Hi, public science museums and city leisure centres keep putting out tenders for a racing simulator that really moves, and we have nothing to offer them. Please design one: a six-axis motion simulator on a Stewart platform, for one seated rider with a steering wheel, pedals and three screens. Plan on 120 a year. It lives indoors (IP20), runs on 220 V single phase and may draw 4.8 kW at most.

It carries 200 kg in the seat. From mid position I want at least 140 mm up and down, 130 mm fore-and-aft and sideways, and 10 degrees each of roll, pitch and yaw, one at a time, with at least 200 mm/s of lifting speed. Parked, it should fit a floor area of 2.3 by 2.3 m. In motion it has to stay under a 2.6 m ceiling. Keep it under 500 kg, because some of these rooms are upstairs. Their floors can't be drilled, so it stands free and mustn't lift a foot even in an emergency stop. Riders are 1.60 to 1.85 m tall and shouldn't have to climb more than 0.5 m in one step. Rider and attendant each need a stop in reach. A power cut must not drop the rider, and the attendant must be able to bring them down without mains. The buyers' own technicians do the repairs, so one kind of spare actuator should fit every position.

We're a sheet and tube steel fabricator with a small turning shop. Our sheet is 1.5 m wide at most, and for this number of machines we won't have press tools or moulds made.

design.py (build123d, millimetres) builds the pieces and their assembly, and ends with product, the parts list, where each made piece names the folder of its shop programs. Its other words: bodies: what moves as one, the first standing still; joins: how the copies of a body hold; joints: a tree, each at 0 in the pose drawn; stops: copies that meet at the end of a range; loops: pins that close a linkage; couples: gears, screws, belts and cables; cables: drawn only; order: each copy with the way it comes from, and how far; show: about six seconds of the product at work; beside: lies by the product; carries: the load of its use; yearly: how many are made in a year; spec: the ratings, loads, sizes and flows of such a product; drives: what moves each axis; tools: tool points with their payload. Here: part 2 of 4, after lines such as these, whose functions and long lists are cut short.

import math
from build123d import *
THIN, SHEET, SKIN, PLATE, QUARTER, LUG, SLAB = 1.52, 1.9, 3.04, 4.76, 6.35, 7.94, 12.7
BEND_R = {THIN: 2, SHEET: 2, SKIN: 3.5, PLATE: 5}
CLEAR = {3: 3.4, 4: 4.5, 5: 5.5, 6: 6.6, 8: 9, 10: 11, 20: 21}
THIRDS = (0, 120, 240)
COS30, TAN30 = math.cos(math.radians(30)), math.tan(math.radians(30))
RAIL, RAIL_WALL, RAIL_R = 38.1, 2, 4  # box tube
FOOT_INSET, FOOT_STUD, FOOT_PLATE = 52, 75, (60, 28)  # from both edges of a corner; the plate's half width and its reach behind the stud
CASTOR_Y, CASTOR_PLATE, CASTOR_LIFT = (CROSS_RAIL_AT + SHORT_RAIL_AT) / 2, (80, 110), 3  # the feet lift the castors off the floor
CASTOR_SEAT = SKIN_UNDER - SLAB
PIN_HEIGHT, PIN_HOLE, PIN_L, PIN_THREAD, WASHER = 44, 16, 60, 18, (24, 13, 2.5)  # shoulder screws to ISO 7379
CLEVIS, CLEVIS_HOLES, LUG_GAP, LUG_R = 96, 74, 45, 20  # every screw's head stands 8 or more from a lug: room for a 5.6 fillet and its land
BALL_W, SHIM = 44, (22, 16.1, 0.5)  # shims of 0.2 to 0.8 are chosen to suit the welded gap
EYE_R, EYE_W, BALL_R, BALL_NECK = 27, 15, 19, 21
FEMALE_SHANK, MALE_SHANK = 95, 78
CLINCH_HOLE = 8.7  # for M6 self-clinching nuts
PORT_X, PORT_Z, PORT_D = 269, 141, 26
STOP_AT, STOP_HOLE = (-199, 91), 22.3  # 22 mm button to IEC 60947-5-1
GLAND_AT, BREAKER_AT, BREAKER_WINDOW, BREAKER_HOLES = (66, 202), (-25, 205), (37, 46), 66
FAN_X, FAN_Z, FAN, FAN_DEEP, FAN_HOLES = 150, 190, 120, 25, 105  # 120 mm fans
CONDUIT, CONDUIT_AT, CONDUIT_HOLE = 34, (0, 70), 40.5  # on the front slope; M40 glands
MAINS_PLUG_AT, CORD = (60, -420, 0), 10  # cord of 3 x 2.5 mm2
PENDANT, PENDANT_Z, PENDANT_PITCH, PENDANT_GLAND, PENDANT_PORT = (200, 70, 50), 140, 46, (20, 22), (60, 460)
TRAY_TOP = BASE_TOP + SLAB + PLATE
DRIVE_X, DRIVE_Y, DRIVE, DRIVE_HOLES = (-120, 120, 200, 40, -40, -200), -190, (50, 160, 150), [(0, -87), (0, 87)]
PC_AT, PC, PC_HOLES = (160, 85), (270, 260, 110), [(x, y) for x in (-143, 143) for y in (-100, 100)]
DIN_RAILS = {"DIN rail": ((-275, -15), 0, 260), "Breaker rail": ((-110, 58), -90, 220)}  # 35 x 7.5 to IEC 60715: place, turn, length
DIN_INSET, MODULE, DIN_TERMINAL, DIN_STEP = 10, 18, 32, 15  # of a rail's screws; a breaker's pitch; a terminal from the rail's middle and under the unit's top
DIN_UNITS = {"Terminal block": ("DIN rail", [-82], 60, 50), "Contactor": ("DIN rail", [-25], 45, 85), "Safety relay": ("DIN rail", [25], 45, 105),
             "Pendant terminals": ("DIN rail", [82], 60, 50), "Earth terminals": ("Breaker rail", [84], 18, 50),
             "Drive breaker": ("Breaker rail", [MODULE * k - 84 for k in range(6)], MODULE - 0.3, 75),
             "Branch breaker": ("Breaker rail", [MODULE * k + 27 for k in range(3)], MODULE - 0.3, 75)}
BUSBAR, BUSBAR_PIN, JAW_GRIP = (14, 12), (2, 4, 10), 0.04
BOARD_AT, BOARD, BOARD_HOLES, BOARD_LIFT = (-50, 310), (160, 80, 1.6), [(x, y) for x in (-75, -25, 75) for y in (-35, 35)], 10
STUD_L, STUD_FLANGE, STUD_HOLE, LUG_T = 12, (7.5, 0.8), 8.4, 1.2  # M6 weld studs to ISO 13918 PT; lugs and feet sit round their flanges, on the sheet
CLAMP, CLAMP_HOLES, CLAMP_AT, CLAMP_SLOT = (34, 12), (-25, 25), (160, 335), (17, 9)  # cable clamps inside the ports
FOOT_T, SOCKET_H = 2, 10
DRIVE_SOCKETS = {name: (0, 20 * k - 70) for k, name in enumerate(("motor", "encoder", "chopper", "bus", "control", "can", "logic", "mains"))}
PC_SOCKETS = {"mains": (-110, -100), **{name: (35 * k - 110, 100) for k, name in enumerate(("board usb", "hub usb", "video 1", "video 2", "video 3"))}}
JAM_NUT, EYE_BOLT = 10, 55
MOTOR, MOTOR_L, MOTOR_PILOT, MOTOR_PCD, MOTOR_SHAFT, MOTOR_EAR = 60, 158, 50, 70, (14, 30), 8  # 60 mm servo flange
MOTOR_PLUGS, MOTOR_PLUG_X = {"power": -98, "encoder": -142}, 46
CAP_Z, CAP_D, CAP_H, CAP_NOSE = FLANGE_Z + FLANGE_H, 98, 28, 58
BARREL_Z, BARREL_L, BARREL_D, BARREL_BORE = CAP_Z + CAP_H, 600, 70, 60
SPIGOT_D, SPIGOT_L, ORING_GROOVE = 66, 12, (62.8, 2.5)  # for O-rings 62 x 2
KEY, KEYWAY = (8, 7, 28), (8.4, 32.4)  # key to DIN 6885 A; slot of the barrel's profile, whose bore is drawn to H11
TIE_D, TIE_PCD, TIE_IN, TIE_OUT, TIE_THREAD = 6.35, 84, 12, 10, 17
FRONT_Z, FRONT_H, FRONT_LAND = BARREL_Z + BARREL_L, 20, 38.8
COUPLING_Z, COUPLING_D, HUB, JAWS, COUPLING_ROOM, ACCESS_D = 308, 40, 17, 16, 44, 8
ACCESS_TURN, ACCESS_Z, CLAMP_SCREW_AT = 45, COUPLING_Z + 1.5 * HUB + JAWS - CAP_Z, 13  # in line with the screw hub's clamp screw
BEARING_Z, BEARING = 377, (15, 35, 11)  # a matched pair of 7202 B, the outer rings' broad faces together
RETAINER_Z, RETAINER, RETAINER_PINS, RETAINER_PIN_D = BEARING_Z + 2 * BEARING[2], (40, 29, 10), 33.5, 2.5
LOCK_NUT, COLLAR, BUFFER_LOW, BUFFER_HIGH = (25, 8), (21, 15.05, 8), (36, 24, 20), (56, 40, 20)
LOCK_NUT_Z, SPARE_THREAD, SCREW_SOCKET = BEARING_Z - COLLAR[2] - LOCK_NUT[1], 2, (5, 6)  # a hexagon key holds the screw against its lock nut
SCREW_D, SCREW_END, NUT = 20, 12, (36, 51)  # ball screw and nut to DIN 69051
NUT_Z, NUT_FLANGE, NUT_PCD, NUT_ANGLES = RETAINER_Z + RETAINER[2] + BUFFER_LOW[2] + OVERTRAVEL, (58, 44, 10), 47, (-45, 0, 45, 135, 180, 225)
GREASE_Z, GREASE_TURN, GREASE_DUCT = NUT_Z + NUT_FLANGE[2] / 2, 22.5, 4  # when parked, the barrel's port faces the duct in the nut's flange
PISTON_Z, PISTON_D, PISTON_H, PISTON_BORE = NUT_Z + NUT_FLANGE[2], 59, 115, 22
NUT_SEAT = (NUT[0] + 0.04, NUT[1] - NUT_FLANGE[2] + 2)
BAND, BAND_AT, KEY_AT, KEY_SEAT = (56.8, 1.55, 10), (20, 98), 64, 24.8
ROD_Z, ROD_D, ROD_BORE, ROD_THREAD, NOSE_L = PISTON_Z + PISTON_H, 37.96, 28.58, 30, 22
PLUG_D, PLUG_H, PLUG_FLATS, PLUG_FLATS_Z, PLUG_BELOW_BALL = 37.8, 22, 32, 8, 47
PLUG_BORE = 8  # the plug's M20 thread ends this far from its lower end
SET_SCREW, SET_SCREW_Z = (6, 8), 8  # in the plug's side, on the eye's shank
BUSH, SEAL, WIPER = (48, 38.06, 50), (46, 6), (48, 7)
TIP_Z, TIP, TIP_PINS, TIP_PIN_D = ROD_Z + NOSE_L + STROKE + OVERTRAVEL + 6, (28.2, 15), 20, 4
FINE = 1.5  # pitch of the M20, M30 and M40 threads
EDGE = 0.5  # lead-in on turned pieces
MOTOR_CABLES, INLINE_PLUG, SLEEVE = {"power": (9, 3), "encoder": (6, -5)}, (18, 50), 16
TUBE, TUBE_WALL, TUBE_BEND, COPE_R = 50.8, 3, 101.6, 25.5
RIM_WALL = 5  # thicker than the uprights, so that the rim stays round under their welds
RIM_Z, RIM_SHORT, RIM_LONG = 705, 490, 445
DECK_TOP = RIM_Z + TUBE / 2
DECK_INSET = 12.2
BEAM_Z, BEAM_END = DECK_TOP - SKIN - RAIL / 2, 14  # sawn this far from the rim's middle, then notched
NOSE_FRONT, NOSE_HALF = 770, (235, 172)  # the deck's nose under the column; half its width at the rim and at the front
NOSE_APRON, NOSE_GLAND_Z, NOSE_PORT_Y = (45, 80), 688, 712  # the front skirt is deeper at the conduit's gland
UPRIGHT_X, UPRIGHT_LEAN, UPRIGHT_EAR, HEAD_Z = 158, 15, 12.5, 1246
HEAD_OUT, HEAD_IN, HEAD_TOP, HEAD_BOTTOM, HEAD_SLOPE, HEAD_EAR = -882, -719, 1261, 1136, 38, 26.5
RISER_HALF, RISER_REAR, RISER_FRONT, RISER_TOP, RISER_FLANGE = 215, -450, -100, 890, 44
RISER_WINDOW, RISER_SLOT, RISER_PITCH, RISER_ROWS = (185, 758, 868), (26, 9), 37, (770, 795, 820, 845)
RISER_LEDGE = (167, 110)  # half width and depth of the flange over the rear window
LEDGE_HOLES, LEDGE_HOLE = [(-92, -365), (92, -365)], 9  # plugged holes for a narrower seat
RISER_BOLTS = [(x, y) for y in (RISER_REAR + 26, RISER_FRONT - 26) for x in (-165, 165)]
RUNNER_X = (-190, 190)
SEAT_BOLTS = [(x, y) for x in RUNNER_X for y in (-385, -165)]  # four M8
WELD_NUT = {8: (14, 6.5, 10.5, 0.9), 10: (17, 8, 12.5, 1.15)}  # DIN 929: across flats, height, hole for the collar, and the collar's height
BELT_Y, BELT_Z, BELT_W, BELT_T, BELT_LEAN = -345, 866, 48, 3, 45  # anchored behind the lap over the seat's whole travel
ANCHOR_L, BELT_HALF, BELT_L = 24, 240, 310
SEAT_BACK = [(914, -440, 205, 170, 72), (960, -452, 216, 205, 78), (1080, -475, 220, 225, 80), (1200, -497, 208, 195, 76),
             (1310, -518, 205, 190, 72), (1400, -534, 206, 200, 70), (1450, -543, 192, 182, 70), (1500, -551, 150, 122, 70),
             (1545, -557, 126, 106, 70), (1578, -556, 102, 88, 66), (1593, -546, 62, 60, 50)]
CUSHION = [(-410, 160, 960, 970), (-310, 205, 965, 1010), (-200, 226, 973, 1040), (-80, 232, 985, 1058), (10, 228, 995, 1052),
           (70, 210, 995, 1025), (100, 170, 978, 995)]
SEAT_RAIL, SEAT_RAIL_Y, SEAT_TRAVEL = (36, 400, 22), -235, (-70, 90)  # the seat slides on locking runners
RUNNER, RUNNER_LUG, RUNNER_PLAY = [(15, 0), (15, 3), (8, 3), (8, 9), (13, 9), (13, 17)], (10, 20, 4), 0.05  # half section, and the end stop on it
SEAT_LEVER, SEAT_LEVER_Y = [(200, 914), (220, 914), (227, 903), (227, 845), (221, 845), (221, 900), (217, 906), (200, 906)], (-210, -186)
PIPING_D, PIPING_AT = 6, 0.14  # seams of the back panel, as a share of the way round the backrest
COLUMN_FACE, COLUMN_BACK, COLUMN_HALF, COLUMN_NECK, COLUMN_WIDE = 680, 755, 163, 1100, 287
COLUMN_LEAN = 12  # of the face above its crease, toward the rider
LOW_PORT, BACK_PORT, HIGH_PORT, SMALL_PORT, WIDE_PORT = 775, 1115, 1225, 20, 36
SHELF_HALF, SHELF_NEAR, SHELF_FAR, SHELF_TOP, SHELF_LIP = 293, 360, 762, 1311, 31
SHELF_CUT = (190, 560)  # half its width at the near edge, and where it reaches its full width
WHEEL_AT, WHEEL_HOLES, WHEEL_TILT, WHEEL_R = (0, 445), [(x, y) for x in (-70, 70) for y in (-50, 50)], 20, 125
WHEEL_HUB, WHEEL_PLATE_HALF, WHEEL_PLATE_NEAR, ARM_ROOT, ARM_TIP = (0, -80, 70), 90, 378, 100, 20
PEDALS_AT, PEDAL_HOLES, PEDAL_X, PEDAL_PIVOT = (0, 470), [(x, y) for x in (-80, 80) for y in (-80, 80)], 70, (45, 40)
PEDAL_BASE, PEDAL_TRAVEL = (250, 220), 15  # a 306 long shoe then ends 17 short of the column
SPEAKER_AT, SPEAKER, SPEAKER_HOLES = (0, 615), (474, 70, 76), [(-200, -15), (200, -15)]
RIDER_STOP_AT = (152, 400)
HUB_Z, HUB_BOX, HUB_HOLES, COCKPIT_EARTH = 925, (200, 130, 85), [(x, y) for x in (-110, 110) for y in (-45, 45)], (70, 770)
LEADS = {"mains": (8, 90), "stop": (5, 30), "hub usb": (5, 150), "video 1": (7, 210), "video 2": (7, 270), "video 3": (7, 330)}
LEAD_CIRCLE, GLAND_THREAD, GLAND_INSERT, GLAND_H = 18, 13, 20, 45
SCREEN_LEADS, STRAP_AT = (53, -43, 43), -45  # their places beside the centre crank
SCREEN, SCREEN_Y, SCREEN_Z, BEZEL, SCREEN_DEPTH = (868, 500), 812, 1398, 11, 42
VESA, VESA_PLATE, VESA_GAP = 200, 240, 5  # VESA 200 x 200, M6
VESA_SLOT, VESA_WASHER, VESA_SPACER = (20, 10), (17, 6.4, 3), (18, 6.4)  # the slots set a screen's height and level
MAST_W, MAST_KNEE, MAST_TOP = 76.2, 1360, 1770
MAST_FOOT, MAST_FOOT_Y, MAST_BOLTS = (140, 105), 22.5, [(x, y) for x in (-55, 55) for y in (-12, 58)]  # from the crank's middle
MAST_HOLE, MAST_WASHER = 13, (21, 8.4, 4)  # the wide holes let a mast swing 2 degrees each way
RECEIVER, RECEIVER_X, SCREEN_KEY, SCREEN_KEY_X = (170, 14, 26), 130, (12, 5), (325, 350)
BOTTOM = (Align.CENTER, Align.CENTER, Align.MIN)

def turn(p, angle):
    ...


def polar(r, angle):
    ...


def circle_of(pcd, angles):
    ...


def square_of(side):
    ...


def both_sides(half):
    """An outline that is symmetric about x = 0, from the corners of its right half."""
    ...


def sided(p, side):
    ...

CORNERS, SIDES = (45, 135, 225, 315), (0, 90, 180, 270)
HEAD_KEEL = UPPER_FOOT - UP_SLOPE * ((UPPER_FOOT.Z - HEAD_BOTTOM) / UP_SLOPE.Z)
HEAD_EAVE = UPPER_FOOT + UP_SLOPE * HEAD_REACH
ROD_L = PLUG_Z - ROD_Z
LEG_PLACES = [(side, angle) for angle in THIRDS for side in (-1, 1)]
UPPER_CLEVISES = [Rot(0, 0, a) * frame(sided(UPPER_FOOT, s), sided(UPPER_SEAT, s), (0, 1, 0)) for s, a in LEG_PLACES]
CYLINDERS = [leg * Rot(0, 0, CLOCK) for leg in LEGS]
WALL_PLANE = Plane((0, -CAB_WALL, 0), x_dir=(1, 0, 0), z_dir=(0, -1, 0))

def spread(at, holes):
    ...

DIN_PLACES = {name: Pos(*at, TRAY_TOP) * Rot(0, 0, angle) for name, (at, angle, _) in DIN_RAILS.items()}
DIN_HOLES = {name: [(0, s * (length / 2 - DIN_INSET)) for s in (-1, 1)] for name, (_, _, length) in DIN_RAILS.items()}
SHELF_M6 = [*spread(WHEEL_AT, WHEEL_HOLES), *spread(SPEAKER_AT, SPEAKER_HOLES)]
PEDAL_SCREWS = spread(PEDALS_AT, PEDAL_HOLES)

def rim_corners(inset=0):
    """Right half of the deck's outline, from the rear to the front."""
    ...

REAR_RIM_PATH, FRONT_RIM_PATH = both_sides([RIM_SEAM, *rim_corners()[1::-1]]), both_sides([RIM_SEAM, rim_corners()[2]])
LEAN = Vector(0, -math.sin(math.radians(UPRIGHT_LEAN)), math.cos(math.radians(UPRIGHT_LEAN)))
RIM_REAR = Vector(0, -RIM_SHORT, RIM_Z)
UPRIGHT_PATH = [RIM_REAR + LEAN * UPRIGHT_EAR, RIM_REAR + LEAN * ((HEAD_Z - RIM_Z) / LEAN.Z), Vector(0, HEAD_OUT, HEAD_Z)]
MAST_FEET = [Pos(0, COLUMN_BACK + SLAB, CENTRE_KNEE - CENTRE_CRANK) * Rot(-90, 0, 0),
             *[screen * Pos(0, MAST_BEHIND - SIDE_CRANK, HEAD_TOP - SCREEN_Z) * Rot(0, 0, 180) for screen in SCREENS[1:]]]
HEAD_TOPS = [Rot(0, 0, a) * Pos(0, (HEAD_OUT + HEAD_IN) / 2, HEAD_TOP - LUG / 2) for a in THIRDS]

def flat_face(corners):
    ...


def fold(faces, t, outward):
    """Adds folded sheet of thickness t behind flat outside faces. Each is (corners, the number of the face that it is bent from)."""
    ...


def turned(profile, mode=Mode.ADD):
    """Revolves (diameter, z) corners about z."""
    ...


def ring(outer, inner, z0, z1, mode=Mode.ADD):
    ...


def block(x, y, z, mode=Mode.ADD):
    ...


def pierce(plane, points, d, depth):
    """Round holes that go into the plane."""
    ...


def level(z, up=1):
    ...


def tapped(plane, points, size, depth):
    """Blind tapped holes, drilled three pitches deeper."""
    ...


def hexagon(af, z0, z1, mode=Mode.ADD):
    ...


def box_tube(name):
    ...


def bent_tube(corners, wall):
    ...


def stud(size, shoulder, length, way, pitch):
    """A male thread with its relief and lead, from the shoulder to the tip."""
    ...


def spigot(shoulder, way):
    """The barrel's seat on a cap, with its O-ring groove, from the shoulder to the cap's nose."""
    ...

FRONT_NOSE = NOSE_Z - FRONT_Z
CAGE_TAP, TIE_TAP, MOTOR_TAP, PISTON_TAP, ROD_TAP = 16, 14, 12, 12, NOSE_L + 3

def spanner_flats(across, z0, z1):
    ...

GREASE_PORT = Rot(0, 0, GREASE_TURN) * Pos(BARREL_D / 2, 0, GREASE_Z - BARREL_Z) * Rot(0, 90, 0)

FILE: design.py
def make_barrel():
    width, reach = KEYWAY
    with BuildPart() as barrel:
        with BuildSketch():
            Circle(BARREL_D / 2)
            Circle(BARREL_BORE / 2, mode=Mode.SUBTRACT)
            Rectangle(width, reach, align=(Align.CENTER, Align.MIN), mode=Mode.SUBTRACT)
        extrude(amount=BARREL_L)
        for z, way in ((0, 1), (BARREL_L, -1)):
            depth = z + way * (SPIGOT_L + 1)
            turned([(0, z), (SPIGOT_D + 1, z), (SPIGOT_D, z + way * 1.5), (SPIGOT_D, depth), (0, depth)], Mode.SUBTRACT)
        pierce(Plane(GREASE_PORT), [(0, 0)], 5, BARREL_D / 4)  # M5
    return barrel.part


def make_front_cap():
    land, wiper_z = FRONT_LAND, FRONT_H - WIPER[1]
    with BuildPart() as cap:
        turned([(BUSH[0] + 2 * EDGE, FRONT_NOSE), (CAP_NOSE - 2, FRONT_NOSE), (CAP_NOSE, FRONT_NOSE + 1), *reversed(spigot(0, -1)),
                (CAP_D - 2, 0), (CAP_D, 1), (CAP_D, FRONT_H - 1), (CAP_D - 2, FRONT_H),
                (WIPER[0] + 2 * EDGE, FRONT_H), (WIPER[0], FRONT_H - EDGE), (WIPER[0], wiper_z), (SEAL[0], wiper_z), (SEAL[0], wiper_z - SEAL[1]),
                (land, wiper_z - SEAL[1]), (land, FRONT_NOSE + BUSH[2]), (BUSH[0], FRONT_NOSE + BUSH[2]), (BUSH[0], FRONT_NOSE + EDGE)])
        pierce(level(FRONT_H), circle_of(TIE_PCD, SIDES), CLEAR[6], FRONT_H)
    return cap.part


def make_piston():
    with BuildPart() as piston:
        turned([(NUT_SEAT[0] + 2 * EDGE, 0), (PISTON_D - 2, 0), (PISTON_D, 1), (PISTON_D, PISTON_H - 1), (PISTON_D - 2, PISTON_H),
                *stud(ROD_THREAD, PISTON_H, NOSE_L, 1, FINE), (PISTON_BORE, PISTON_H + NOSE_L), (PISTON_BORE, NUT_SEAT[1]), NUT_SEAT, (NUT_SEAT[0], EDGE)])
        for z in BAND_AT:
            ring(PISTON_D + 2, BAND[0], z, z + BAND[2], Mode.SUBTRACT)
        tapped(level(0, -1), circle_of(NUT_PCD, NUT_ANGLES), 6, PISTON_TAP)
        with BuildSketch(Plane.XZ.offset(-KEY_SEAT)):
            with Locations((0, KEY_AT)):
                SlotOverall(KEY[2], KEY[0], rotation=90)
        extrude(amount=-KEY[1], mode=Mode.SUBTRACT)
    return piston.part


def make_push_rod():
    with BuildPart() as rod:
        turned([(ROD_THREAD, 0), (ROD_D - 2 * EDGE, 0), (ROD_D, EDGE), (ROD_D, ROD_L - EDGE), (ROD_D - 2 * EDGE, ROD_L), (ROD_THREAD, ROD_L),
                (ROD_THREAD, ROD_L - ROD_TAP), (ROD_BORE, ROD_L - ROD_TAP), (ROD_BORE, ROD_TAP), (ROD_THREAD, ROD_TAP)])
    return rod.part


PLUG_SIDE = Pos(0, 0, SET_SCREW_Z) * Rot(-90, 0, 0)


def make_rod_plug():
    with BuildPart() as plug:
        turned([*reversed(stud(ROD_THREAD, 0, NOSE_L, -1, FINE)), (PLUG_D, 0), (PLUG_D, PLUG_H - 1), (PLUG_D - 2, PLUG_H),
                (20, PLUG_H), (20, PLUG_BORE - NOSE_L), (20 - FINE, PLUG_BORE - NOSE_L), (20 - FINE, -NOSE_L)])
        spanner_flats(PLUG_FLATS, PLUG_FLATS_Z, PLUG_H)
        pierce(Plane(PLUG_SIDE).offset(PLUG_D / 2), [(0, 0)], SET_SCREW[0], PLUG_D / 2)  # M6
    return plug.part


def make_tip_stop():
    d, high = TIP
    with BuildPart() as stop:
        turned([(SCREW_END, 0), (d - 2, 0), (d, 1), (d, high - 1), (d - 2, high), (SCREW_END, high)])
        pierce(level(high), circle_of(TIP_PINS, (0, 180)), TIP_PIN_D, high)  # for a pin spanner, and to let air by
    return stop.part


# ======================================================================== cockpit
def make_rear_rim():
    return bent_tube([(x, y, 0) for x, y in REAR_RIM_PATH], RIM_WALL)


def make_front_rim():
    return bent_tube([(x, y, 0) for x, y in FRONT_RIM_PATH], RIM_WALL)


def make_upright():
    with BuildPart() as upright:
        add(bent_tube(UPRIGHT_PATH, TUBE_WALL))
        with Locations(Pos(RIM_REAR) * Rot(0, 90, 0)):
            Cylinder(COPE_R, 2 * TUBE, mode=Mode.SUBTRACT)
    return upright.part


def notched_beam(name, rims):
    with BuildPart() as beam:
        add(box_tube(name))
        with Locations(*[Pos(x, 0, RIM_Z - BEAM_Z) * Rot(90, 0, 0) for x in rims]):
            Cylinder(COPE_R, 2 * RAIL, mode=Mode.SUBTRACT)
    return beam.part


def make_deck_beam():
    return notched_beam("Deck beam", (-RIM_SHORT, RIM_LONG))


def make_nose_beam():
    return notched_beam("Nose beam", (RIM_LONG,))


def make_deck_tie():
    return box_tube("Deck tie")


def make_deck_plate():
    upright_y = (RIM_REAR + LEAN * ((DECK_TOP - SKIN / 2 - RIM_Z) / LEAN.Z)).Y
    with BuildPart() as deck:
        with BuildSketch() as outline:
            Polygon(*both_sides(rim_corners(DECK_INSET)), align=None)
            fillet(outline.vertices(), TUBE_BEND - DECK_INSET)
            with Locations(*[turn((s * UPRIGHT_X, upright_y, 0), a) for s, a in LEG_PLACES]):
                Circle(27, mode=Mode.SUBTRACT)
        extrude(amount=SKIN)
        pierce(level(SKIN), RISER_BOLTS, CLEAR[8], SKIN)
        pierce(level(SKIN), [p for p in PEDAL_SCREWS if p[1] < RIM_LONG], CLEAR[6], SKIN)
    return deck.part


def make_deck_nose():
    root, tip = Vector(NOSE_HALF[0], RIM_LONG + DECK_INSET, DECK_TOP), Vector(NOSE_HALF[1], NOSE_FRONT, DECK_TOP)
    along, gap, down = (tip - root).normalized(), SKIN + 0.3, Vector(0, 0, -SKIN - RAIL)
    near, far, corner = root + along * 16, tip - along * gap, tip - (gap, 0, 0)  # the side skirts begin clear of the rim
    apron = both_sides([tuple(corner), tuple(corner + down), (NOSE_APRON[0], NOSE_FRONT, DECK_TOP - NOSE_APRON[1])])
    sides = [[sided(p, s) for p in (near, far, far + down, near + down)] for s in (-1, 1)]
    with BuildPart() as nose:
        fold([(both_sides([tuple(root), tuple(tip)]), None), *[(skirt, 0) for skirt in (apron, *sides)]], SKIN, (0, 0, 1))
        pierce(level(DECK_TOP), [(0, NOSE_PORT_Y)], WIDE_PORT, SKIN)
        pierce(level(DECK_TOP), [p for p in PEDAL_SCREWS if p[1] > RIM_LONG], CLEAR[6], SKIN)
        pierce(Plane.ZX.offset(NOSE_FRONT), [(NOSE_GLAND_Z, 0)], CONDUIT_HOLE, SKIN)
    return nose.part


def make_head_trough():
    def band(a, b):
        return [(p.X, y, p.Z) for p, y in ((a, HEAD_OUT), (b, HEAD_OUT), (b, HEAD_IN), (a, HEAD_IN))]

    keel, eave = [[sided(p, s) for s in (-1, 1)] for p in (HEAD_KEEL, HEAD_EAVE)]
    with BuildPart() as trough:
        fold([(band(*keel), None), *[(band(a, b), 0) for a, b in zip(keel, eave)]], PLATE, (0, 0, -1))
        for clevis in UPPER_CLEVISES[:2]:
            pierce(Plane(clevis), square_of(CLEVIS_HOLES), CLEAR[10], PLATE)
    return trough.part


def make_head_top():
    half = UPRIGHT_X - math.sqrt((TUBE / 2) ** 2 - (HEAD_TOP - LUG - HEAD_Z) ** 2) - 0.02
    with BuildPart() as top:
        with BuildSketch():
            Rectangle(2 * half, HEAD_IN - HEAD_OUT)
        extrude(amount=LUG / 2, both=True)  # thick enough to carry a screen's mast
    return top.part


def make_side_head_top():
    """For the right head; turned over, it fits the left."""
    foot = HEAD_TOPS[1].inverse() * MAST_FEET[2]
    with BuildPart() as top:
        add(make_head_top())
        pierce(Plane(foot), MAST_BOLTS, 8, LUG)  # M8
    return top.part


def head_wall(ear, mode):
    with BuildPart() as wall:
        with BuildSketch() as outline:
            Polygon(*both_sides([(HEAD_KEEL.X, HEAD_BOTTOM), (HEAD_EAVE.X, HEAD_EAVE.Z), (UPRIGHT_X, HEAD_Z), (UPRIGHT_X, HEAD_TOP)]), align=None)
            fillet(outline.vertices().group_by(Axis.Y)[0], BEND_R[PLATE] + PLATE)
            with Locations(*both_sides([(UPRIGHT_X, HEAD_Z)])):
                Circle(ear, mode=mode)
        extrude(amount=SKIN)
    return wall.part


def make_head_face():
    return head_wall(HEAD_EAR, Mode.ADD)


def make_head_back():
    return head_wall(COPE_R, Mode.SUBTRACT)


RIB_X, SHELF_UNDER = (MAST_W - SKIN) / 2, SHELF_TOP - SHEET  # the ribs stand in line with the centre crank's walls
COLUMN_OUTLINE = [(COLUMN_HALF, DECK_TOP), (COLUMN_HALF, COLUMN_NECK), (COLUMN_WIDE, SHELF_TOP - SHELF_LIP), (COLUMN_WIDE, SHELF_UNDER)]
FACE_SLOPE = math.radians(COLUMN_LEAN)
INNER_CREASE = COLUMN_NECK + SHEET * math.tan(FACE_SLOPE / 2)


def face_y(z, depth=0):
    """Where the column's face lies at height z, or that deep in its sheet."""
    return COLUMN_FACE + depth - max(z - COLUMN_NECK - depth * math.tan(FACE_SLOPE / 2), 0) * math.tan(FACE_SLOPE)


FACE_PORTS = [Pos(0, face_y(z), z) * Rot(90 + lean, 0, 0) for z, lean in ((LOW_PORT, 0), (HIGH_PORT, COLUMN_LEAN))]


def make_column_face():
    half = [(x, face_y(z), z) for x, z in [*COLUMN_OUTLINE[:3], (COLUMN_WIDE, SHELF_UNDER - SHEET * math.sin(FACE_SLOPE))]]
    with BuildPart() as face:
        fold([(both_sides(half[:2]), None), (both_sides(half[1:]), 0)], SHEET, (0, -1, 0))
        for port in FACE_PORTS:
            pierce(Plane(port), [(0, 0)], SMALL_PORT, SHEET)
        with Locations(*[FACE_PORTS[1] * Pos(x, SHELF_UNDER - ARM_ROOT - HIGH_PORT - 1.5) for x in (-RIB_X, RIB_X)]):
            Box(SKIN + 0.5, 2 * ARM_ROOT, 4 * SHEET, align=(Align.CENTER, Align.MIN, Align.CENTER), mode=Mode.SUBTRACT)  # for the ribs' arms
    return face.part


def make_column_back():
    with BuildPart() as back:
        with BuildSketch():
            Polygon(*both_sides(COLUMN_OUTLINE), align=None)
        extrude(amount=SHEET)
        pierce(level(SHEET), [(0, LOW_PORT)], WIDE_PORT, SHEET)
        pierce(level(SHEET), [(0, BACK_PORT)], SMALL_PORT, SHEET)
    return back.part


def make_column_rib():
    far, arm, brow = COLUMN_BACK - SHEET, SHELF_UNDER - PLATE, face_y(SHELF_UNDER)
    with BuildPart() as rib:  # carries the centre screen, and with its arm the wheel
        with BuildSketch(Plane.YZ):
            Polygon((far, DECK_TOP), (far, SHELF_UNDER), (brow, SHELF_UNDER), (brow, arm), (WHEEL_PLATE_NEAR, arm), (WHEEL_PLATE_NEAR, arm - ARM_TIP),
                    *[(face_y(z, SHEET), z) for z in (SHELF_UNDER - ARM_ROOT, INNER_CREASE, DECK_TOP)], align=None)
        extrude(amount=SKIN / 2, both=True)
    return rib.part


def make_wheel_plate():
    with BuildPart() as plate:
        block((-WHEEL_PLATE_HALF, WHEEL_PLATE_HALF), (WHEEL_PLATE_NEAR, face_y(SHELF_UNDER) - 1), (0, PLATE))
        pierce(level(PLATE), spread(WHEEL_AT, WHEEL_HOLES), CLEAR[6], PLATE)
        pierce(level(PLATE), [WHEEL_AT], SMALL_PORT, PLATE)
    return plate.part


def make_right_column_side():
    far = COLUMN_BACK - SHEET
    lower, upper = [[(x0, face_y(z0, SHEET), z0), (x1, face_y(z1, SHEET), z1), (x1, far, z1), (x0, far, z0)]
                    for (x0, z0), (x1, z1) in zip(COLUMN_OUTLINE, COLUMN_OUTLINE[1:3])]
    with BuildPart() as side:
        fold([(lower, None), (upper, 0)], SHEET, (1, 0, 0))
    return side.part


def make_left_column_side():
    right = make_right_column_side()
    with BuildPart() as side:
        mirror(right, Plane.YZ)
    return side.part


def make_shelf():
    top = both_sides([(SHELF_CUT[0], SHELF_NEAR, SHELF_TOP), (SHELF_HALF, SHELF_CUT[1], SHELF_TOP), (SHELF_HALF, SHELF_FAR, SHELF_TOP)])
    lips = []
    for a, b in zip(top, top[1:] + top[:1]):
        a, b = Vector(a), Vector(b)
        gap, down = (b - a).normalized() * (SHEET + 0.3), Vector(0, 0, -SHELF_LIP)
        lips.append(([a + gap, b - gap, b - gap + down, a + gap + down], 0))
    with BuildPart() as shelf:
        fold([(top, None), *lips], SHEET, (0, 0, 1))
        pierce(level(SHELF_TOP), SHELF_M6, CLEAR[6], SHEET)
        pierce(level(SHELF_TOP), [RIDER_STOP_AT], STOP_HOLE, SHEET)
        pierce(level(SHELF_TOP), [WHEEL_AT], SMALL_PORT, SHEET)
    return shelf.part


def make_screen_mast():
    return box_tube("Screen mast")


def make_side_crank():
    return box_tube("Side crank")


def make_centre_crank():
    return box_tube("Centre crank")


def mast_plate(t, hole):
    with BuildPart() as plate:
        with BuildSketch():
            with Locations((0, MAST_FOOT_Y)):
                RectangleRounded(*MAST_FOOT, 8)
            with Locations(*MAST_BOLTS):
                Circle(hole / 2, mode=Mode.SUBTRACT)
        extrude(amount=t)
    return plate.part


def make_mast_foot():
    return mast_plate(QUARTER, MAST_HOLE)


def make_mast_pad():
    return mast_plate(SLAB, 8)  # M8


def make_screen_plate():
    with BuildPart() as plate:
        with BuildSketch():
            RectangleRounded(VESA_PLATE, VESA_PLATE, 12)
            with Locations(*square_of(VESA)):
                SlotOverall(*VESA_SLOT, rotation=90, mode=Mode.SUBTRACT)
        extrude(amount=-SKIN)
    return plate.part


RISER_MIDDLE = (RISER_REAR + RISER_FRONT) / 2

def make_riser_side():
    half = (RISER_FRONT - RISER_REAR) / 2 - SKIN
    wall = Plane.YZ.offset(RISER_HALF)
    with BuildPart() as side:
        fold([([(RISER_HALF, y, z) for y, z in ((-half, DECK_TOP), (half, DECK_TOP), (half, RISER_TOP), (-half, RISER_TOP))], None),
              ([(x, y, RISER_TOP) for x, y in ((RISER_HALF, -half), (RISER_HALF, half), (RISER_HALF - RISER_FLANGE, half), (RISER_HALF - RISER_FLANGE, -half))], 0)], SKIN, (1, 0, 0))
        with BuildSketch(wall):
            with Locations(*[(k * RISER_PITCH, z) for k in range(-3, 4) for z in RISER_ROWS]):
                SlotOverall(*RISER_SLOT)
        extrude(amount=-SKIN, mode=Mode.SUBTRACT)
        pierce(level(RISER_TOP), [(x, y - RISER_MIDDLE) for x, y in SEAT_BOLTS if x > 0], CLEAR[8], SKIN)
        pierce(wall, both_sides([(BELT_Y - RISER_MIDDLE, BELT_Z)]), WELD_NUT[10][2], SKIN)
    return side.part


def riser_end(y, way, flanges=()):
    """The front or rear wall with its foot. Each further flange is (half width, depth, height)."""
    flanges = [(RISER_HALF - SKIN - 4, RISER_FLANGE, DECK_TOP), *flanges]
    fold([(both_sides([(RISER_HALF, y, DECK_TOP), (RISER_HALF, y, RISER_TOP)]), None),
          *[(both_sides([(half, y, z), (half, y - way * deep, z)]), 0) for half, deep, z in flanges]], SKIN, (0, way, 0))
    pierce(level(DECK_TOP + SKIN), [p for p in RISER_BOLTS if abs(p[1] - y) < RISER_FLANGE], WELD_NUT[8][2], SKIN)


def make_riser_front():
    with BuildPart() as front:
        riser_end(RISER_FRONT, 1)
        with BuildSketch(Plane.XZ.offset(-RISER_FRONT)):
            with Locations(*[(k * RISER_PITCH, z) for k in range(-4, 5) for z in RISER_ROWS]):
                SlotOverall(*RISER_SLOT)
        extrude(amount=SKIN, mode=Mode.SUBTRACT)
    return front.part


def make_riser_rear():
    half, low, high = RISER_WINDOW
    with BuildPart() as rear:
        riser_end(RISER_REAR, -1, [(*RISER_LEDGE, RISER_TOP)])
        with BuildSketch(Plane.XZ.offset(-RISER_REAR)):
            with Locations((0, (low + high) / 2)):
                RectangleRounded(2 * half, high - low, 3)
        extrude(amount=-SKIN, mode=Mode.SUBTRACT)
        pierce(level(RISER_TOP), LEDGE_HOLES, LEDGE_HOLE, SKIN)
    return rear.part


# ======================================================================== bought: fasteners
def shank(size, length):
    lead = min(0.6, 0.12 * size)
    return [(0, -length), (size - 2 * lead, -length), (size, lead - length), (size, 0)]


def make_cap_screw(size, length):
    head, key = {4: (7, 3), 5: (8.5, 4), 6: (10, 5), 8: (13, 6), 10: (16, 8)}[size]
    with BuildPart() as screw:
        turned([*shank(size, length), (head, 0), (head, 0.9 * size), (head - 0.18 * size, size), (0, size)])
        hexagon(key, 0.45 * size, size, Mode.SUBTRACT)
    return screw.part


def make_shoulder_screw():
    d, tip = PIN_HOLE - 0.04, -PIN_L - PIN_THREAD
    with BuildPart() as screw:
        turned([(0, tip), (10, tip), (12, tip + 1), (12, -PIN_L), (d - 1, -PIN_L), (d, 0.5 - PIN_L), (d, 0), (24, 0), (24, 10), (22, 11), (0, 11)])
        hexagon(8, 4.5, 11, Mode.SUBTRACT)
    return screw.part


def make_button_screw(size, length):
    head, key = {3: (5.7, 2), 4: (7.6, 2.5), 5: (9.5, 3), 6: (10.5, 4), 8: (14, 5), 10: (17.5, 6)}[size]
    high = 0.55 * size
    with BuildPart() as screw:
        turned([*shank(size, length), (head, 0), (head, 0.15 * high), (0.9 * head, 0.4 * high), (0.7 * head, 0.75 * high), (key * 1.25, high), (0, high)])
        hexagon(key, 0.4 * high, high, Mode.SUBTRACT)
    return screw.part


def make_set_screw(size, length):
    with BuildPart() as screw:
        turned([*shank(size, length), (0, 0)])
        hexagon(size / 2, -0.52 * size, 0, Mode.SUBTRACT)
    return screw.part


def hex_body(af, high):
    hexagon(af, 0, high)
    turned([(0, 0), (af, 0), (af / COS30, 0.06 * af), (af / COS30 + 1, high / 2), (af / COS30, high - 0.06 * af), (af, high), (0, high)], Mode.INTERSECT)


def make_nut(size, af, high, collar=0):
    with BuildPart() as nut:
        hex_body(af, high)
        if collar:
            turned([(0, high), (0.94 * af, high), (0.8 * af, high + collar), (0, high + collar)])
        ring(size, 0, 0, high + collar, Mode.SUBTRACT)
    return nut.part


def make_weld_nut(size):
    af, high, hole, collar = WELD_NUT[size]
    with BuildPart() as nut:
        hex_body(af, high)
        ring(hole - 0.1, 0, -collar, 0)
        ring(size, 0, -collar, high, Mode.SUBTRACT)
    return nut.part


def make_eye_bolt():
    with BuildPart() as bolt:
        hex_body(30, 12.5)
        turned([*shank(20, EYE_BOLT), (0, 0)])
    return bolt.part


def make_clinch_nut():
    with BuildPart() as nut:
        turned([(6, -0.9), (CLINCH_HOLE, -0.9), (CLINCH_HOLE, 0), (11, 0), (11, 4), (6, 4)])
    return nut.part


def make_weld_stud():
    d, high = STUD_FLANGE
    with BuildPart() as weld_stud:
        turned([(0, 0), (d, 0), (d, high), (6, high), (6, STUD_L - 0.6), (4.8, STUD_L), (0, STUD_L)])
    return weld_stud.part


def make_clinch_stud(size, length):
    with BuildPart() as clinch_stud:
        turned([(0, 0), (size, 0), (size, length - 0.6), (size - 1.2, length), (0, length)])
    return clinch_stud.part


def make_flange_nut(size, af, flange, high):
    with BuildPart() as nut:
        hex_body(af, high)
        turned([(0, 0), (flange, 0), (flange, 1.1), (af - 0.2, 2.2), (0, 2.2)])
        ring(size, 0, 0, high, Mode.SUBTRACT)
    return nut.part


def make_ring(outer, inner, high):
    with BuildPart() as plain:
        ring(outer, inner, 0, high)
    return plain.part


def make_standoff():
    with BuildPart() as standoff:
        hexagon(5.5, 0, BOARD_LIFT)
        ring(3, 0, -5, 0)
        ring(3, 0, BOARD_LIFT - 6, BOARD_LIFT, Mode.SUBTRACT)
    return standoff.part


def make_grommet(hole, t):
    with BuildPart() as grommet:
        turned([(hole - 5, 1.5), (hole + 4, 1.5), (hole + 4, 0), (hole, 0), (hole, -t), (hole + 2, -t), (hole, -t - 1.5), (hole - 5, -t - 1.5)])
    return grommet.part


def make_blanking_plug():
    with BuildPart() as plug:
        add(make_grommet(LEDGE_HOLE, SKIN))
        turned([(0, 1.5), (LEDGE_HOLE + 4, 1.5), (LEDGE_HOLE, 4), (0, 4)])
    return plug.part


# ======================================================================== bought: the leg's units
def eye():
    with Locations(Rot(90, 0, 0)):
        Cylinder(EYE_R, EYE_W)


def make_lower_eye():
    with BuildPart() as housing:
        eye()
        fillet(housing.edges().filter_by(GeomType.CIRCLE), 2)
        turned([(0, 21), (14, 21), (27, 42), (27, FEMALE_SHANK - 14), (0, FEMALE_SHANK - 14)])
        hexagon(30, FEMALE_SHANK - 14, FEMALE_SHANK)
        ring(20, 0, FEMALE_SHANK - 44, FEMALE_SHANK, Mode.SUBTRACT)
        Sphere(BALL_R + 0.03, rotation=(90, 0, 0), mode=Mode.SUBTRACT)
    return housing.part


def make_upper_eye():
    with BuildPart() as housing:
        eye()
        fillet(housing.edges().filter_by(GeomType.CIRCLE), 2)
        turned([(0, 21), (14, 21), (14, 26), (20, 33), (20, MALE_SHANK - 1), (18, MALE_SHANK), (0, MALE_SHANK)])
        Sphere(BALL_R + 0.03, rotation=(90, 0, 0), mode=Mode.SUBTRACT)
    return housing.part


def make_eye_ball():
    with BuildPart() as ball:
        Sphere(BALL_R)
        Cylinder(BALL_NECK / 2, BALL_W)
        Cylinder(PIN_HOLE / 2, LUG_GAP, mode=Mode.SUBTRACT)
    return ball.part


ROTOR = [(0, -120), (15, -120), (15, -100), (30, -100), (30, -22), (17, -22), (17, 2), (MOTOR_SHAFT[0], 2)]


def make_motor():
    with BuildPart() as motor:
        with BuildSketch():
            Rectangle(MOTOR, MOTOR)
            Circle(40, mode=Mode.INTERSECT)
        extrude(amount=-(MOTOR_L - 30))
        with BuildSketch(Plane.XY.offset(30 - MOTOR_L)):
            RectangleRounded(MOTOR - 2, MOTOR - 2, 18)
        extrude(amount=-30)
        ring(MOTOR_PILOT - 0.02, 0, 0, 3)
        pierce(level(0), circle_of(MOTOR_PCD, CORNERS), CLEAR[5], MOTOR_EAR)
        pierce(level(-MOTOR_EAR), circle_of(MOTOR_PCD + 3, CORNERS), 14, MOTOR_L)
        for z in MOTOR_PLUGS.values():
            block((MOTOR / 2 - 2, MOTOR_PLUG_X), (-11, 11), (z - 11, z + 11))
        turned([(0, -120.3), (15.06, -120.3), (15.06, -100.1), (31, -100.1), (31, -21.9), (17.06, -21.9), (17.06, 3), (0, 3)], Mode.SUBTRACT)
    return motor.part


def make_motor_rotor():
    d, length = MOTOR_SHAFT
    with BuildPart() as rotor:
        turned([*ROTOR, (d, length - EDGE), (d - 2 * EDGE, length), (0, length)])
    return rotor.part


def make_inline_plug():
    (d, length), bore = INLINE_PLUG, MOTOR_CABLES["power"][0] + 0.4
    with BuildPart() as plug:
        half = [(bore, length / 2), (bore + 3, length / 2), (d - 2, length / 2 - 8), (d - 2, 6), (d, 6)]
        turned([*half, *[(across, -z) for across, z in reversed(half)]])
    return plug.part


def sectors(angles, width, inner, z0, z1):
    for a in angles:
        add(Solid.revolve(flat_face([(*polar(r, a - width / 2), z) for r, z in ((inner, z0), (COUPLING_D / 2, z0), (COUPLING_D / 2, z1), (inner, z1))]), width, Axis.Z))


def make_coupling_hub(bore):
    with BuildPart() as hub:
        ring(COUPLING_D, bore, 0, HUB)
        sectors((0, 180), 56, 9, HUB, HUB + JAWS - 1)
        block((-0.75, 0.75), (0, COUPLING_D), (0, HUB), Mode.SUBTRACT)  # clamping slit
        with Locations(Pos(0, CLAMP_SCREW_AT, HUB / 2) * Rot(0, 90, 0)):
            Cylinder(2.5, 16)  # clamp screw
    return hub.part


def make_coupling_spider():
    with BuildPart() as spider:
        ring(17.8, 8, 0, JAWS)
        sectors(CORNERS, 34, 8, 0, JAWS)
    return spider.part


def make_bearing_inner():
    bore, outer, width = BEARING
    with BuildPart() as race:
        turned([(bore, 0), (21.4, 0), (21.4, 3), (24, 4), (24, width - 4), (21.4, width - 3), (21.4, width), (bore, width)])
    return race.part


def make_bearing_outer():
    bore, outer, width = BEARING
    with BuildPart() as race:
        turned([(29, 0), (outer - 0.6, 0), (outer, 0.3), (outer, width - 0.3), (outer - 0.6, width), (29, width), (29, width - 1), (21.46, width - 1),
                (21.46, width - 2.97), (24.06, width - 3.97), (24.06, 3.97), (21.46, 2.97), (21.46, 1), (29, 1)])
    return race.part


def make_lock_nut():
    d, high = LOCK_NUT
    with BuildPart() as nut:
        turned([(BEARING[0], 0), (d, 0), (d, high - 1.5), (21, high), (BEARING[0], high)])
        with PolarLocations(d / 2, 4):
            Box(3, 4, high, align=BOTTOM, mode=Mode.SUBTRACT)
    return nut.part


SCREW_Z, JOURNAL_Z = COUPLING_Z + HUB + JAWS, LOCK_NUT_Z - 1


def make_ball_screw():
    with BuildPart() as screw:
        turned([(0, SCREW_Z), (SCREW_END - 1, SCREW_Z), (SCREW_END, SCREW_Z + EDGE), (SCREW_END, JOURNAL_Z), (BEARING[0], JOURNAL_Z), (BEARING[0], RETAINER_Z),
                (SCREW_D, RETAINER_Z), (SCREW_D, TIP_Z), (SCREW_END, TIP_Z), (SCREW_END, TIP_Z + TIP[1]), (0, TIP_Z + TIP[1])])
        hexagon(SCREW_SOCKET[0], SCREW_Z, SCREW_Z + SCREW_SOCKET[1], Mode.SUBTRACT)
    return screw.part


def make_ball_nut():
    d, flats, high = NUT_FLANGE
    with BuildPart() as nut:
        with BuildSketch():
            Circle(d / 2)
            Rectangle(d, flats, mode=Mode.INTERSECT)
        extrude(amount=high)
        turned([(0, high), (NUT[0], high), (NUT[0], NUT[1] - EDGE), (NUT[0] - 2 * EDGE, NUT[1]), (0, NUT[1])])
        ring(SCREW_D + 0.06, 0, 0, NUT[1], Mode.SUBTRACT)
        pierce(level(high), circle_of(NUT_PCD, NUT_ANGLES), CLEAR[6], high)
        pierce(Plane(Pos(0, 0, BARREL_Z - NUT_Z) * GREASE_PORT), [(0, 0)], GREASE_DUCT, BARREL_D / 2)
    return nut.part


def make_wear_band():
    inner, t, width = BAND
    with BuildPart() as band:
        ring(inner + 2 * t, inner, 0.1, width - 0.1)
        block((-1, 1), (-inner, 0), (0, width), Mode.SUBTRACT)
    return band.part


def make_guide_key():
    with BuildPart() as key:
        with BuildSketch(Plane.XZ):
            SlotOverall(KEY[2] - 0.1, KEY[0] - 0.03, rotation=90)
        extrude(amount=-KEY[1])
    return key.part


def make_oring():
    with BuildPart() as oring:
        Torus(32, 1)
    return oring.part


def make_lip_ring(outer, high):
    with BuildPart() as seal:
        turned([(39, 0), (outer, 0), (outer, high), (36.9, high), (36.9, high - 1), (39, high - 3)])
    return seal.part


# ======================================================================== bought: base and cabinet
def make_levelling_foot():
    with BuildPart() as foot:
        turned([(0, 0), (60, 0), (60, 6), (26, 15), (16, 15), (16, FOOT_STUD - 1), (14, FOOT_STUD), (0, FOOT_STUD)])
        hexagon(17, 15, 24)
    return foot.part


def make_castor():
    wheel, trail = 63, 22
    with BuildPart() as castor:
        turned([(0, CASTOR_SEAT - 15), (62, CASTOR_SEAT - 15), (62, CASTOR_SEAT - 8), (36, CASTOR_SEAT - 6), (36, CASTOR_SEAT), (12, CASTOR_SEAT),
                (12, CASTOR_SEAT + 12), (0, CASTOR_SEAT + 12)])
        with Locations(Pos(trail, 0, CASTOR_LIFT + wheel / 2) * Rot(90, 0, 0)):
            Cylinder(wheel / 2, 30)
            Cylinder(5, 48)
        for y in (-21, 18):
            block((-12, trail + 10), (y, y + 3), (CASTOR_LIFT + wheel / 2 - 10, CASTOR_SEAT - 15))
    return castor.part


def footed(size, holes, d=CLEAR[4]):
    """A case on a foot plate with clearance holes."""
    reach = [max(size[k] / 2, max(abs(p[k]) for p in holes) + d / 2 + 4) for k in (0, 1)]
    Box(*size, align=BOTTOM)
    Box(2 * reach[0], 2 * reach[1], FOOT_T, align=BOTTOM)
    pierce(level(FOOT_T), holes, d, FOOT_T)


def sockets(points, z, size=(16, 14)):
    with Locations(*[(x, y, z) for x, y in points]):
        Box(*size, SOCKET_H, align=BOTTOM)


def make_servo_drive():
    with BuildPart() as drive:
        footed(DRIVE, DRIVE_HOLES)
        with Locations(*[(DRIVE[0] / 2, y, 8) for y in range(-60, 61, 12)]):
            Box(24, 7, 110, align=BOTTOM, mode=Mode.SUBTRACT)  # heat sink
        sockets(DRIVE_SOCKETS.values(), DRIVE[2], (30, 14))
    return drive.part


def make_computer():
    with BuildPart() as computer:
        footed(PC, PC_HOLES)
        with Locations(*[(x, 0, PC[2] - 2) for x in range(0, 111, 10)]):
            Box(5, 160, 2, align=BOTTOM, mode=Mode.SUBTRACT)
        sockets(PC_SOCKETS.values(), PC[2], (28, 22))
    return computer.part


def make_unit(size, holes, plugs):
    with BuildPart() as unit:
        footed(size, holes)
        sockets(plugs, size[2], (20, 30))
    return unit.part


def make_din_rail(name):
    with BuildPart() as rail:
        with BuildSketch(Plane.XZ):
            Polygon(*both_sides([(13.5, 0), (13.5, 6.5), (17.5, 6.5), (17.5, 7.5), (12.5, 7.5), (12.5, 1)]), align=None)
        extrude(amount=DIN_RAILS[name][2] / 2, both=True)
        pierce(level(1), DIN_HOLES[name], CLEAR[4], 1)
    return rail.part


def make_din_unit(name):
    width, high = DIN_UNITS[name][2:]
    with BuildPart() as unit:
        with BuildSketch(Plane.XZ):
            Polygon(*both_sides([(16, 7.5), (16, 24), (17.5, 24), (17.5, 6.5), (16.9, 6.5), (18, 3), (19, 3), (19, 24), (21, 24), (21, 3),  # sprung catch
                                 (42, 3), (42, high - DIN_STEP), (22, high - DIN_STEP), (22, high)]), align=None)
        extrude(amount=width / 2, both=True)
    return unit.part


def make_rail_breaker(name):
    high = DIN_UNITS[name][3]
    with BuildPart() as breaker:
        add(make_din_unit(name))
        block((2, 9), (-6, 6), (high, high + 8))  # toggle
        with Locations((-DIN_TERMINAL, 0, high - DIN_STEP - BUSBAR_PIN[2])):
            Box(BUSBAR_PIN[0] - JAW_GRIP, *BUSBAR_PIN[1:], align=BOTTOM, mode=Mode.SUBTRACT)
    return breaker.part


def make_busbar(name):
    places = DIN_UNITS[name][1]
    with BuildPart() as busbar:
        block((-BUSBAR[0] / 2, BUSBAR[0] / 2), (-MODULE / 2, (len(places) - 0.5) * MODULE), (0, BUSBAR[1]))
        with Locations(*[(0, y - places[0], -BUSBAR_PIN[2]) for y in places]):
            Box(*BUSBAR_PIN, align=BOTTOM)
    return busbar.part


def make_breaker():
    with BuildPart() as breaker:
        block((-18, 18), (-42, 42), (-62, 0))
        block((-17.5, 17.5), (-22, 22), (0, 5))
        block((-15, 15), (2, 9), (5, 12))
        pierce(level(0), [(0, -BREAKER_HOLES / 2), (0, BREAKER_HOLES / 2)], 4, 9)
    return breaker.part


def make_gland():
    with BuildPart() as gland:
        hexagon(19, 0, 3.5)
        turned([(0, -8), (16, -8), (16, 0), (15.2, 0), (15.2, 5.5), (21.2, 5.5), (21.2, 19), (15.2, 25), (0, 25)])
        ring(CORD + 0.4, 0, -8, 25, Mode.SUBTRACT)
    return gland.part


def make_conduit_gland():
    with BuildPart() as gland:
        turned([(0, -GLAND_THREAD), (40, -GLAND_THREAD), (40, 0), (44, 0), (44, GLAND_H - 2), (41, GLAND_H),
                (CONDUIT + 0.6, GLAND_H), (CONDUIT + 0.6, GLAND_INSERT), (0, GLAND_INSERT)])
        hexagon(46, 0, 7)
        for d, angle in LEADS.values():
            pierce(level(GLAND_INSERT), circle_of(LEAD_CIRCLE, [angle]), d + 0.4, GLAND_INSERT + GLAND_THREAD)
    return gland.part


def make_pendant():
    length, width, high = PENDANT
    stop, reset, key, selector = [((1.5 - k) * PENDANT_PITCH, 0, high) for k in range(4)]
    with BuildPart() as pendant:
        with BuildSketch():
            RectangleRounded(length, width, 8)
        extrude(amount=high)
        fillet(pendant.edges().group_by(Axis.Z)[-1], 4)
        with Locations(stop, reset, key, selector):
            Cylinder(14.5, 8, align=BOTTOM)
            Cylinder(10, 11, align=BOTTOM)
        with Locations(Pos(stop) * Pos(0, 0, 11)):
            Cone(20, 16, 12, align=BOTTOM)
        with Locations(key):
            Box(2.5, 18, 30, align=BOTTOM)
        with Locations(selector):
            Box(7, 26, 22, align=BOTTOM)
        with Locations(Pos(-length / 2, 0, high / 2) * Rot(0, -90, 0)):
            Cylinder(PENDANT_GLAND[0] / 2, PENDANT_GLAND[1], align=BOTTOM)
    return pendant.part


def make_stop_button():
    with BuildPart() as button:
        turned([(0, -12), (22, -12), (22, 0), (29, 0), (29, 8), (20, 8), (20, 14), (35, 14), (36, 20), (30, 25), (16, 28), (0, 28.5)])
        block((-7.5, 7.5), (-7.5, 7.5), (-45, -12))
    return button.part


def make_fan():
    with BuildPart() as fan:
        with BuildSketch():
            RectangleRounded(FAN, FAN, 7)
            Circle(57, mode=Mode.SUBTRACT)
        extrude(amount=-FAN_DEEP)
        ring(42, 0, -FAN_DEEP, -3)
        with Locations((0, 0, 1.5 - FAN_DEEP)):
            Box(116, 6, 3)
            Box(6, 116, 3)
        add([Rot(0, 0, k * 360 / 7) * Pos(36, 0, -12) * Rot(28, 0, 0) * Solid.make_box(34, 26, 1.5, Plane((-17, -13, -0.75))) for k in range(7)])
        pierce(level(0), square_of(FAN_HOLES), CLEAR[4], FAN_DEEP)
    return fan.part


def make_block(size):
    with BuildPart() as plain:
        Box(*size, align=BOTTOM)
    return plain.part


def make_cable_clamp():
    high = PORT_Z - TRAY_TOP
    with BuildPart() as clamp:
        footed((*CLAMP, high + 12), [(x, 0) for x in CLAMP_HOLES])
        with BuildSketch(Plane.XZ):
            with Locations((0, high)):
                SlotOverall(*CLAMP_SLOT)
        extrude(amount=CLAMP[1], both=True, mode=Mode.SUBTRACT)
    return clamp.part


def make_mains_plug():
    with BuildPart() as plug:
        Box(44, 40, 22, align=BOTTOM)
        fillet(plug.edges().filter_by(Axis.Z), 8)
        with Locations(*[(x, y, 22) for x, y in ((-10, -8), (-10, 8), (8, 0))]):
            Box(8, 1.8, 20, align=BOTTOM)
    return plug.part


# ======================================================================== bought: cockpit
def padded(half):
    """A smooth closed section through the points of its right half; the first and last lie on x = 0."""
    return Wire([Edge.make_spline([Vector(p) for p in [*half, *[sided(p, -1) for p in half[-2:0:-1]]]], periodic=True)])


def piped(section):
    """A section of the backrest with a bead of piping on each side of its back panel."""
    half = PIPING_D / 2 / section.length
    spans = [(half - PIPING_AT, PIPING_AT - half, 8), (PIPING_AT + half, 1 - PIPING_AT - half, 24)]
    panels = [Edge.make_spline([section @ ((a + (b - a) * k / n) % 1) for k in range(n + 1)], parameters=list(range(n + 1))) for a, b, n in spans]
    beads = [Edge.make_three_point_arc(section @ (at - half), section @ at + (section % at).cross(Vector(0, 0, PIPING_D / 2)), section @ (at + half))
             for at in (PIPING_AT, 1 - PIPING_AT)]
    return Wire([panels[0], beads[0], panels[1], beads[1]])


def make_seat():
    width, length, high = SEAT_RAIL
    (neck, foot), _, (head, chin), (_, top) = RUNNER[2:]
    pan = RISER_TOP + high
    back = [padded([(0, y, z), (0.55 * w, y + 0.03 * deep, z), (0.88 * w, y + 0.2 * deep, z), (w, y + 0.58 * deep, z), (0.9 * w, y + 0.97 * deep, z),
                    (0.68 * w, y + (deep + thick) / 2, z), (0.42 * w, y + thick + 0.05 * (deep - thick), z), (0, y + thick, z)]) for z, y, w, deep, thick in SEAT_BACK]
    cushion = [padded([(0, y, pan - 2), (0.5 * w, y, pan - 2), (0.9 * w, y, pan + 6), (w, y, (pan + side) / 2), (0.9 * w, y, side),
                       (0.68 * w, y, (side + middle) / 2), (0.42 * w, y, middle + 2), (0, y, middle)]) for y, w, middle, side in CUSHION]
    with BuildPart() as seat:
        loft([Face(piped(section)) for section in back])
        loft([Face(section) for section in cushion])
        with BuildSketch(Plane.XZ.offset(-SEAT_LEVER_Y[1])):
            Polygon(*[(-x, z) for x, z in SEAT_LEVER], align=None)  # frees the runners' locks
        extrude(amount=SEAT_LEVER_Y[1] - SEAT_LEVER_Y[0])
        for x in RUNNER_X:
            block((x - width / 2, x + width / 2), (SEAT_RAIL_Y - length / 2, SEAT_RAIL_Y + length / 2), (RISER_TOP + foot + 1, pan + 14))
            for half, z in ((neck, foot), (head, chin - RUNNER_PLAY)):
                block((x - half - RUNNER_PLAY, x + half + RUNNER_PLAY), (SEAT_RAIL_Y - length, SEAT_RAIL_Y + length), (RISER_TOP + z, RISER_TOP + top + RUNNER_PLAY), Mode.SUBTRACT)
            block((x - neck, x + neck), (SEAT_RAIL_Y - SEAT_TRAVEL[1] - RUNNER_LUG[1] / 2, SEAT_RAIL_Y - SEAT_TRAVEL[0] + RUNNER_LUG[1] / 2),
                  (RISER_TOP + top, RISER_TOP + top + RUNNER_LUG[2] + 1), Mode.SUBTRACT)
    return seat.part


def make_seat_runner():
    top = RUNNER[-1][1]
    with BuildPart() as runner:
        with BuildSketch(Plane.XZ):
            Polygon(*both_sides(RUNNER), align=None)
        extrude(amount=SEAT_RAIL[1] / 2, both=True)
        with Locations((0, 0, top)):
            Box(*RUNNER_LUG, align=BOTTOM)
        pierce(level(top), [(0, y - SEAT_RAIL_Y) for x, y in SEAT_BOLTS if x > 0], 8, top)
    return runner.part


def make_lap_belt():
    outer = [(RISER_HALF + BELT_T, ANCHOR_L), (BELT_HALF, ANCHOR_L + 30), (BELT_HALF, BELT_L - 34), (BELT_HALF - 22, BELT_L)]
    inner = [(x - BELT_T, z - BELT_T * (k == 3)) for k, (x, z) in enumerate(outer)]
    with BuildPart() as belt:
        with BuildSketch(Plane.XZ):
            Polygon(*both_sides(outer), align=None)
            Polygon(*both_sides(inner), align=None, mode=Mode.SUBTRACT)
        extrude(amount=BELT_W / 2, both=True)
        block((-35, 35), (-28, 28), (BELT_L - 8, BELT_L + 12))  # buckle
    return belt.part


def make_belt_anchor():
    with BuildPart() as anchor:
        block((-BELT_W / 2, BELT_W / 2), (-16, ANCHOR_L), (0, BELT_T))
        pierce(level(BELT_T), [(0, 0)], CLEAR[10], BELT_T)
    return anchor.part


def make_cable_strap():
    half = [(RAIL / 2, MAST_W / 2), (6, max(SCREEN_LEADS) + 5)]
    with BuildPart() as strap:
        with BuildSketch(Plane.YZ):
            inside = Polygon(*both_sides([*[(y, -z) for y, z in reversed(half)], *half]), align=None)
            offset(amount=1)
            add(inside, mode=Mode.SUBTRACT)
        extrude(amount=6, both=True)
    return strap.part


WHEEL_AXIS = Pos(WHEEL_HUB) * Rot(90 - WHEEL_TILT, 0, 0)


def make_wheel_base():
    with BuildPart() as base:
        with BuildSketch(Plane.YZ) as outline:
            Polygon((-80, 0), (80, 0), (80, 70), (-55, 120), (-80, 55), align=None)
            fillet(outline.vertices().filter_by(lambda v: v.Y > 1), 12)
        extrude(amount=105, both=True)
        with Locations(WHEEL_AXIS * Pos(0, 0, -30)):
            Cylinder(32, 50, align=BOTTOM)
            Cylinder(15.04, 50, align=BOTTOM, mode=Mode.SUBTRACT)
            Cylinder(19.5, 8.2, align=BOTTOM, mode=Mode.SUBTRACT)
        pierce(level(0, -1), WHEEL_HOLES, 6, 12)
    return base.part


def make_steering_wheel():
    with BuildPart() as wheel:
        turned([(0, -29.9), (38, -29.9), (38, -21.9), (30, -21.9), (30, 24), (60, 30), (60, 110), (76, 135), (76, 155), (60, 163), (0, 165)])
        with Locations((0, 0, 153)):
            Torus(WHEEL_R - 15, 15)
            with PolarLocations(68, 3, 180, 270):
                Box(80, 34, 8)
    return wheel.part


def make_pedal_base():
    y, z = PEDAL_PIVOT
    with BuildPart() as base:
        with BuildSketch():
            RectangleRounded(*PEDAL_BASE, 20)
        extrude(amount=20)
        block((-115, 115), (5, 95), (20, 60))
        for x in (-PEDAL_X, PEDAL_X):
            block((x - 12.1, x + 12.1), (15, 85), (22, 60), Mode.SUBTRACT)
            with Locations(Pos(x, y, z) * Rot(0, 90, 0)):
                Cylinder(5.04, 44.2, mode=Mode.SUBTRACT)
        pierce(level(0, -1), PEDAL_HOLES, 6, 12)
    return base.part


def make_pedal():
    with BuildPart() as pedal:
        with Locations(Rot(0, 90, 0)):
            Cylinder(5, 44)
            Cylinder(12, 24)
        block((-12, 12), (-6, 6), (0, 130))
        block((-32, 32), (-14, -6), (70, 160))
    return pedal.part


def make_speaker():
    with BuildPart() as speaker:
        Box(*SPEAKER, align=BOTTOM)
        fillet(speaker.edges().filter_by(Axis.X).group_by(Axis.Z)[-1], 8)
        pierce(Plane.XZ.offset(SPEAKER[1] / 2), both_sides([(120, SPEAKER[2] / 2), (190, SPEAKER[2] / 2)]), 54, 2)
        pierce(level(0, -1), [(x, -y) for x, y in SPEAKER_HOLES], 6, 12)
    return speaker.part


def make_hub():
    with BuildPart() as hub:
        footed(HUB_BOX, HUB_HOLES, STUD_HOLE)
        block((-92, 92), (-HUB_BOX[1] / 2 - SOCKET_H, HUB_BOX[1] / 2 + SOCKET_H), (15, HUB_BOX[2] - 8))  # socket strips
    return hub.part


def make_screen():
    width, high = SCREEN
    with BuildPart() as screen:
        block((-width / 2, width / 2), (0, 14), (0, high))
        fillet(screen.edges().filter_by(Axis.Y), 4)
        for y, size in ((14, (width - 110, high - 90)), (SCREEN_DEPTH, (width - 220, high - 170))):
            with BuildSketch(Plane.XZ.offset(-y)):
                with Locations((0, high / 2)):
                    RectangleRounded(*size, 25)
        loft()
        with Locations(*[(x, 7, -SCREEN_KEY[1]) for x in SCREEN_KEY_X]):
            Cylinder(SCREEN_KEY[0] / 2, SCREEN_KEY[1], align=BOTTOM)  # keys
        lip = BEZEL - 2
        block((lip - width / 2, width / 2 - lip), (0, 5), (lip + 5, high - lip), Mode.SUBTRACT)
        pierce(Plane((0, SCREEN_DEPTH, high / 2), x_dir=(1, 0, 0), z_dir=(0, 1, 0)), square_of(VESA), 6, 12)
    return screen.part


def make_screen_panel():
    width, high = SCREEN
    with BuildPart() as panel:
        block((BEZEL - width / 2, width / 2 - BEZEL), (1.5, 5), (BEZEL + 5, high - BEZEL))
    return panel.part


# ======================================================================== where the copies stand
FLIP = Rot(180, 0, 0)
UPRIGHT = Rot(90, 0, 0)  # stands a flat piece up, its thickness toward -y


def thirds(place=Pos()):
    return [Rot(0, 0, a) * place for a in THIRDS]


def in_legs(z, points=((0, 0),), turned_by=Pos()):
    return [cylinder * Pos(x, y, z) * turned_by for cylinder in CYLINDERS for x, y in points]


def on_wall(facet, at, inside=False):
    return Rot(0, 0, facet) * WALL_PLANE.location * Pos(*at, -THIN * inside)


def on_tray(at, lift=0):
    return Pos(*at, TRAY_TOP + lift)


def on_rail(name):
    rail, places = DIN_UNITS[name][:2]
    return [DIN_PLACES[rail] * Pos(0, y) for y in places]


def on_feeds(name):
    """Where the busbar sits on a row of breakers."""
    return on_rail(name)[0] * Pos(-DIN_TERMINAL, 0, DIN_UNITS[name][3] - DIN_STEP)
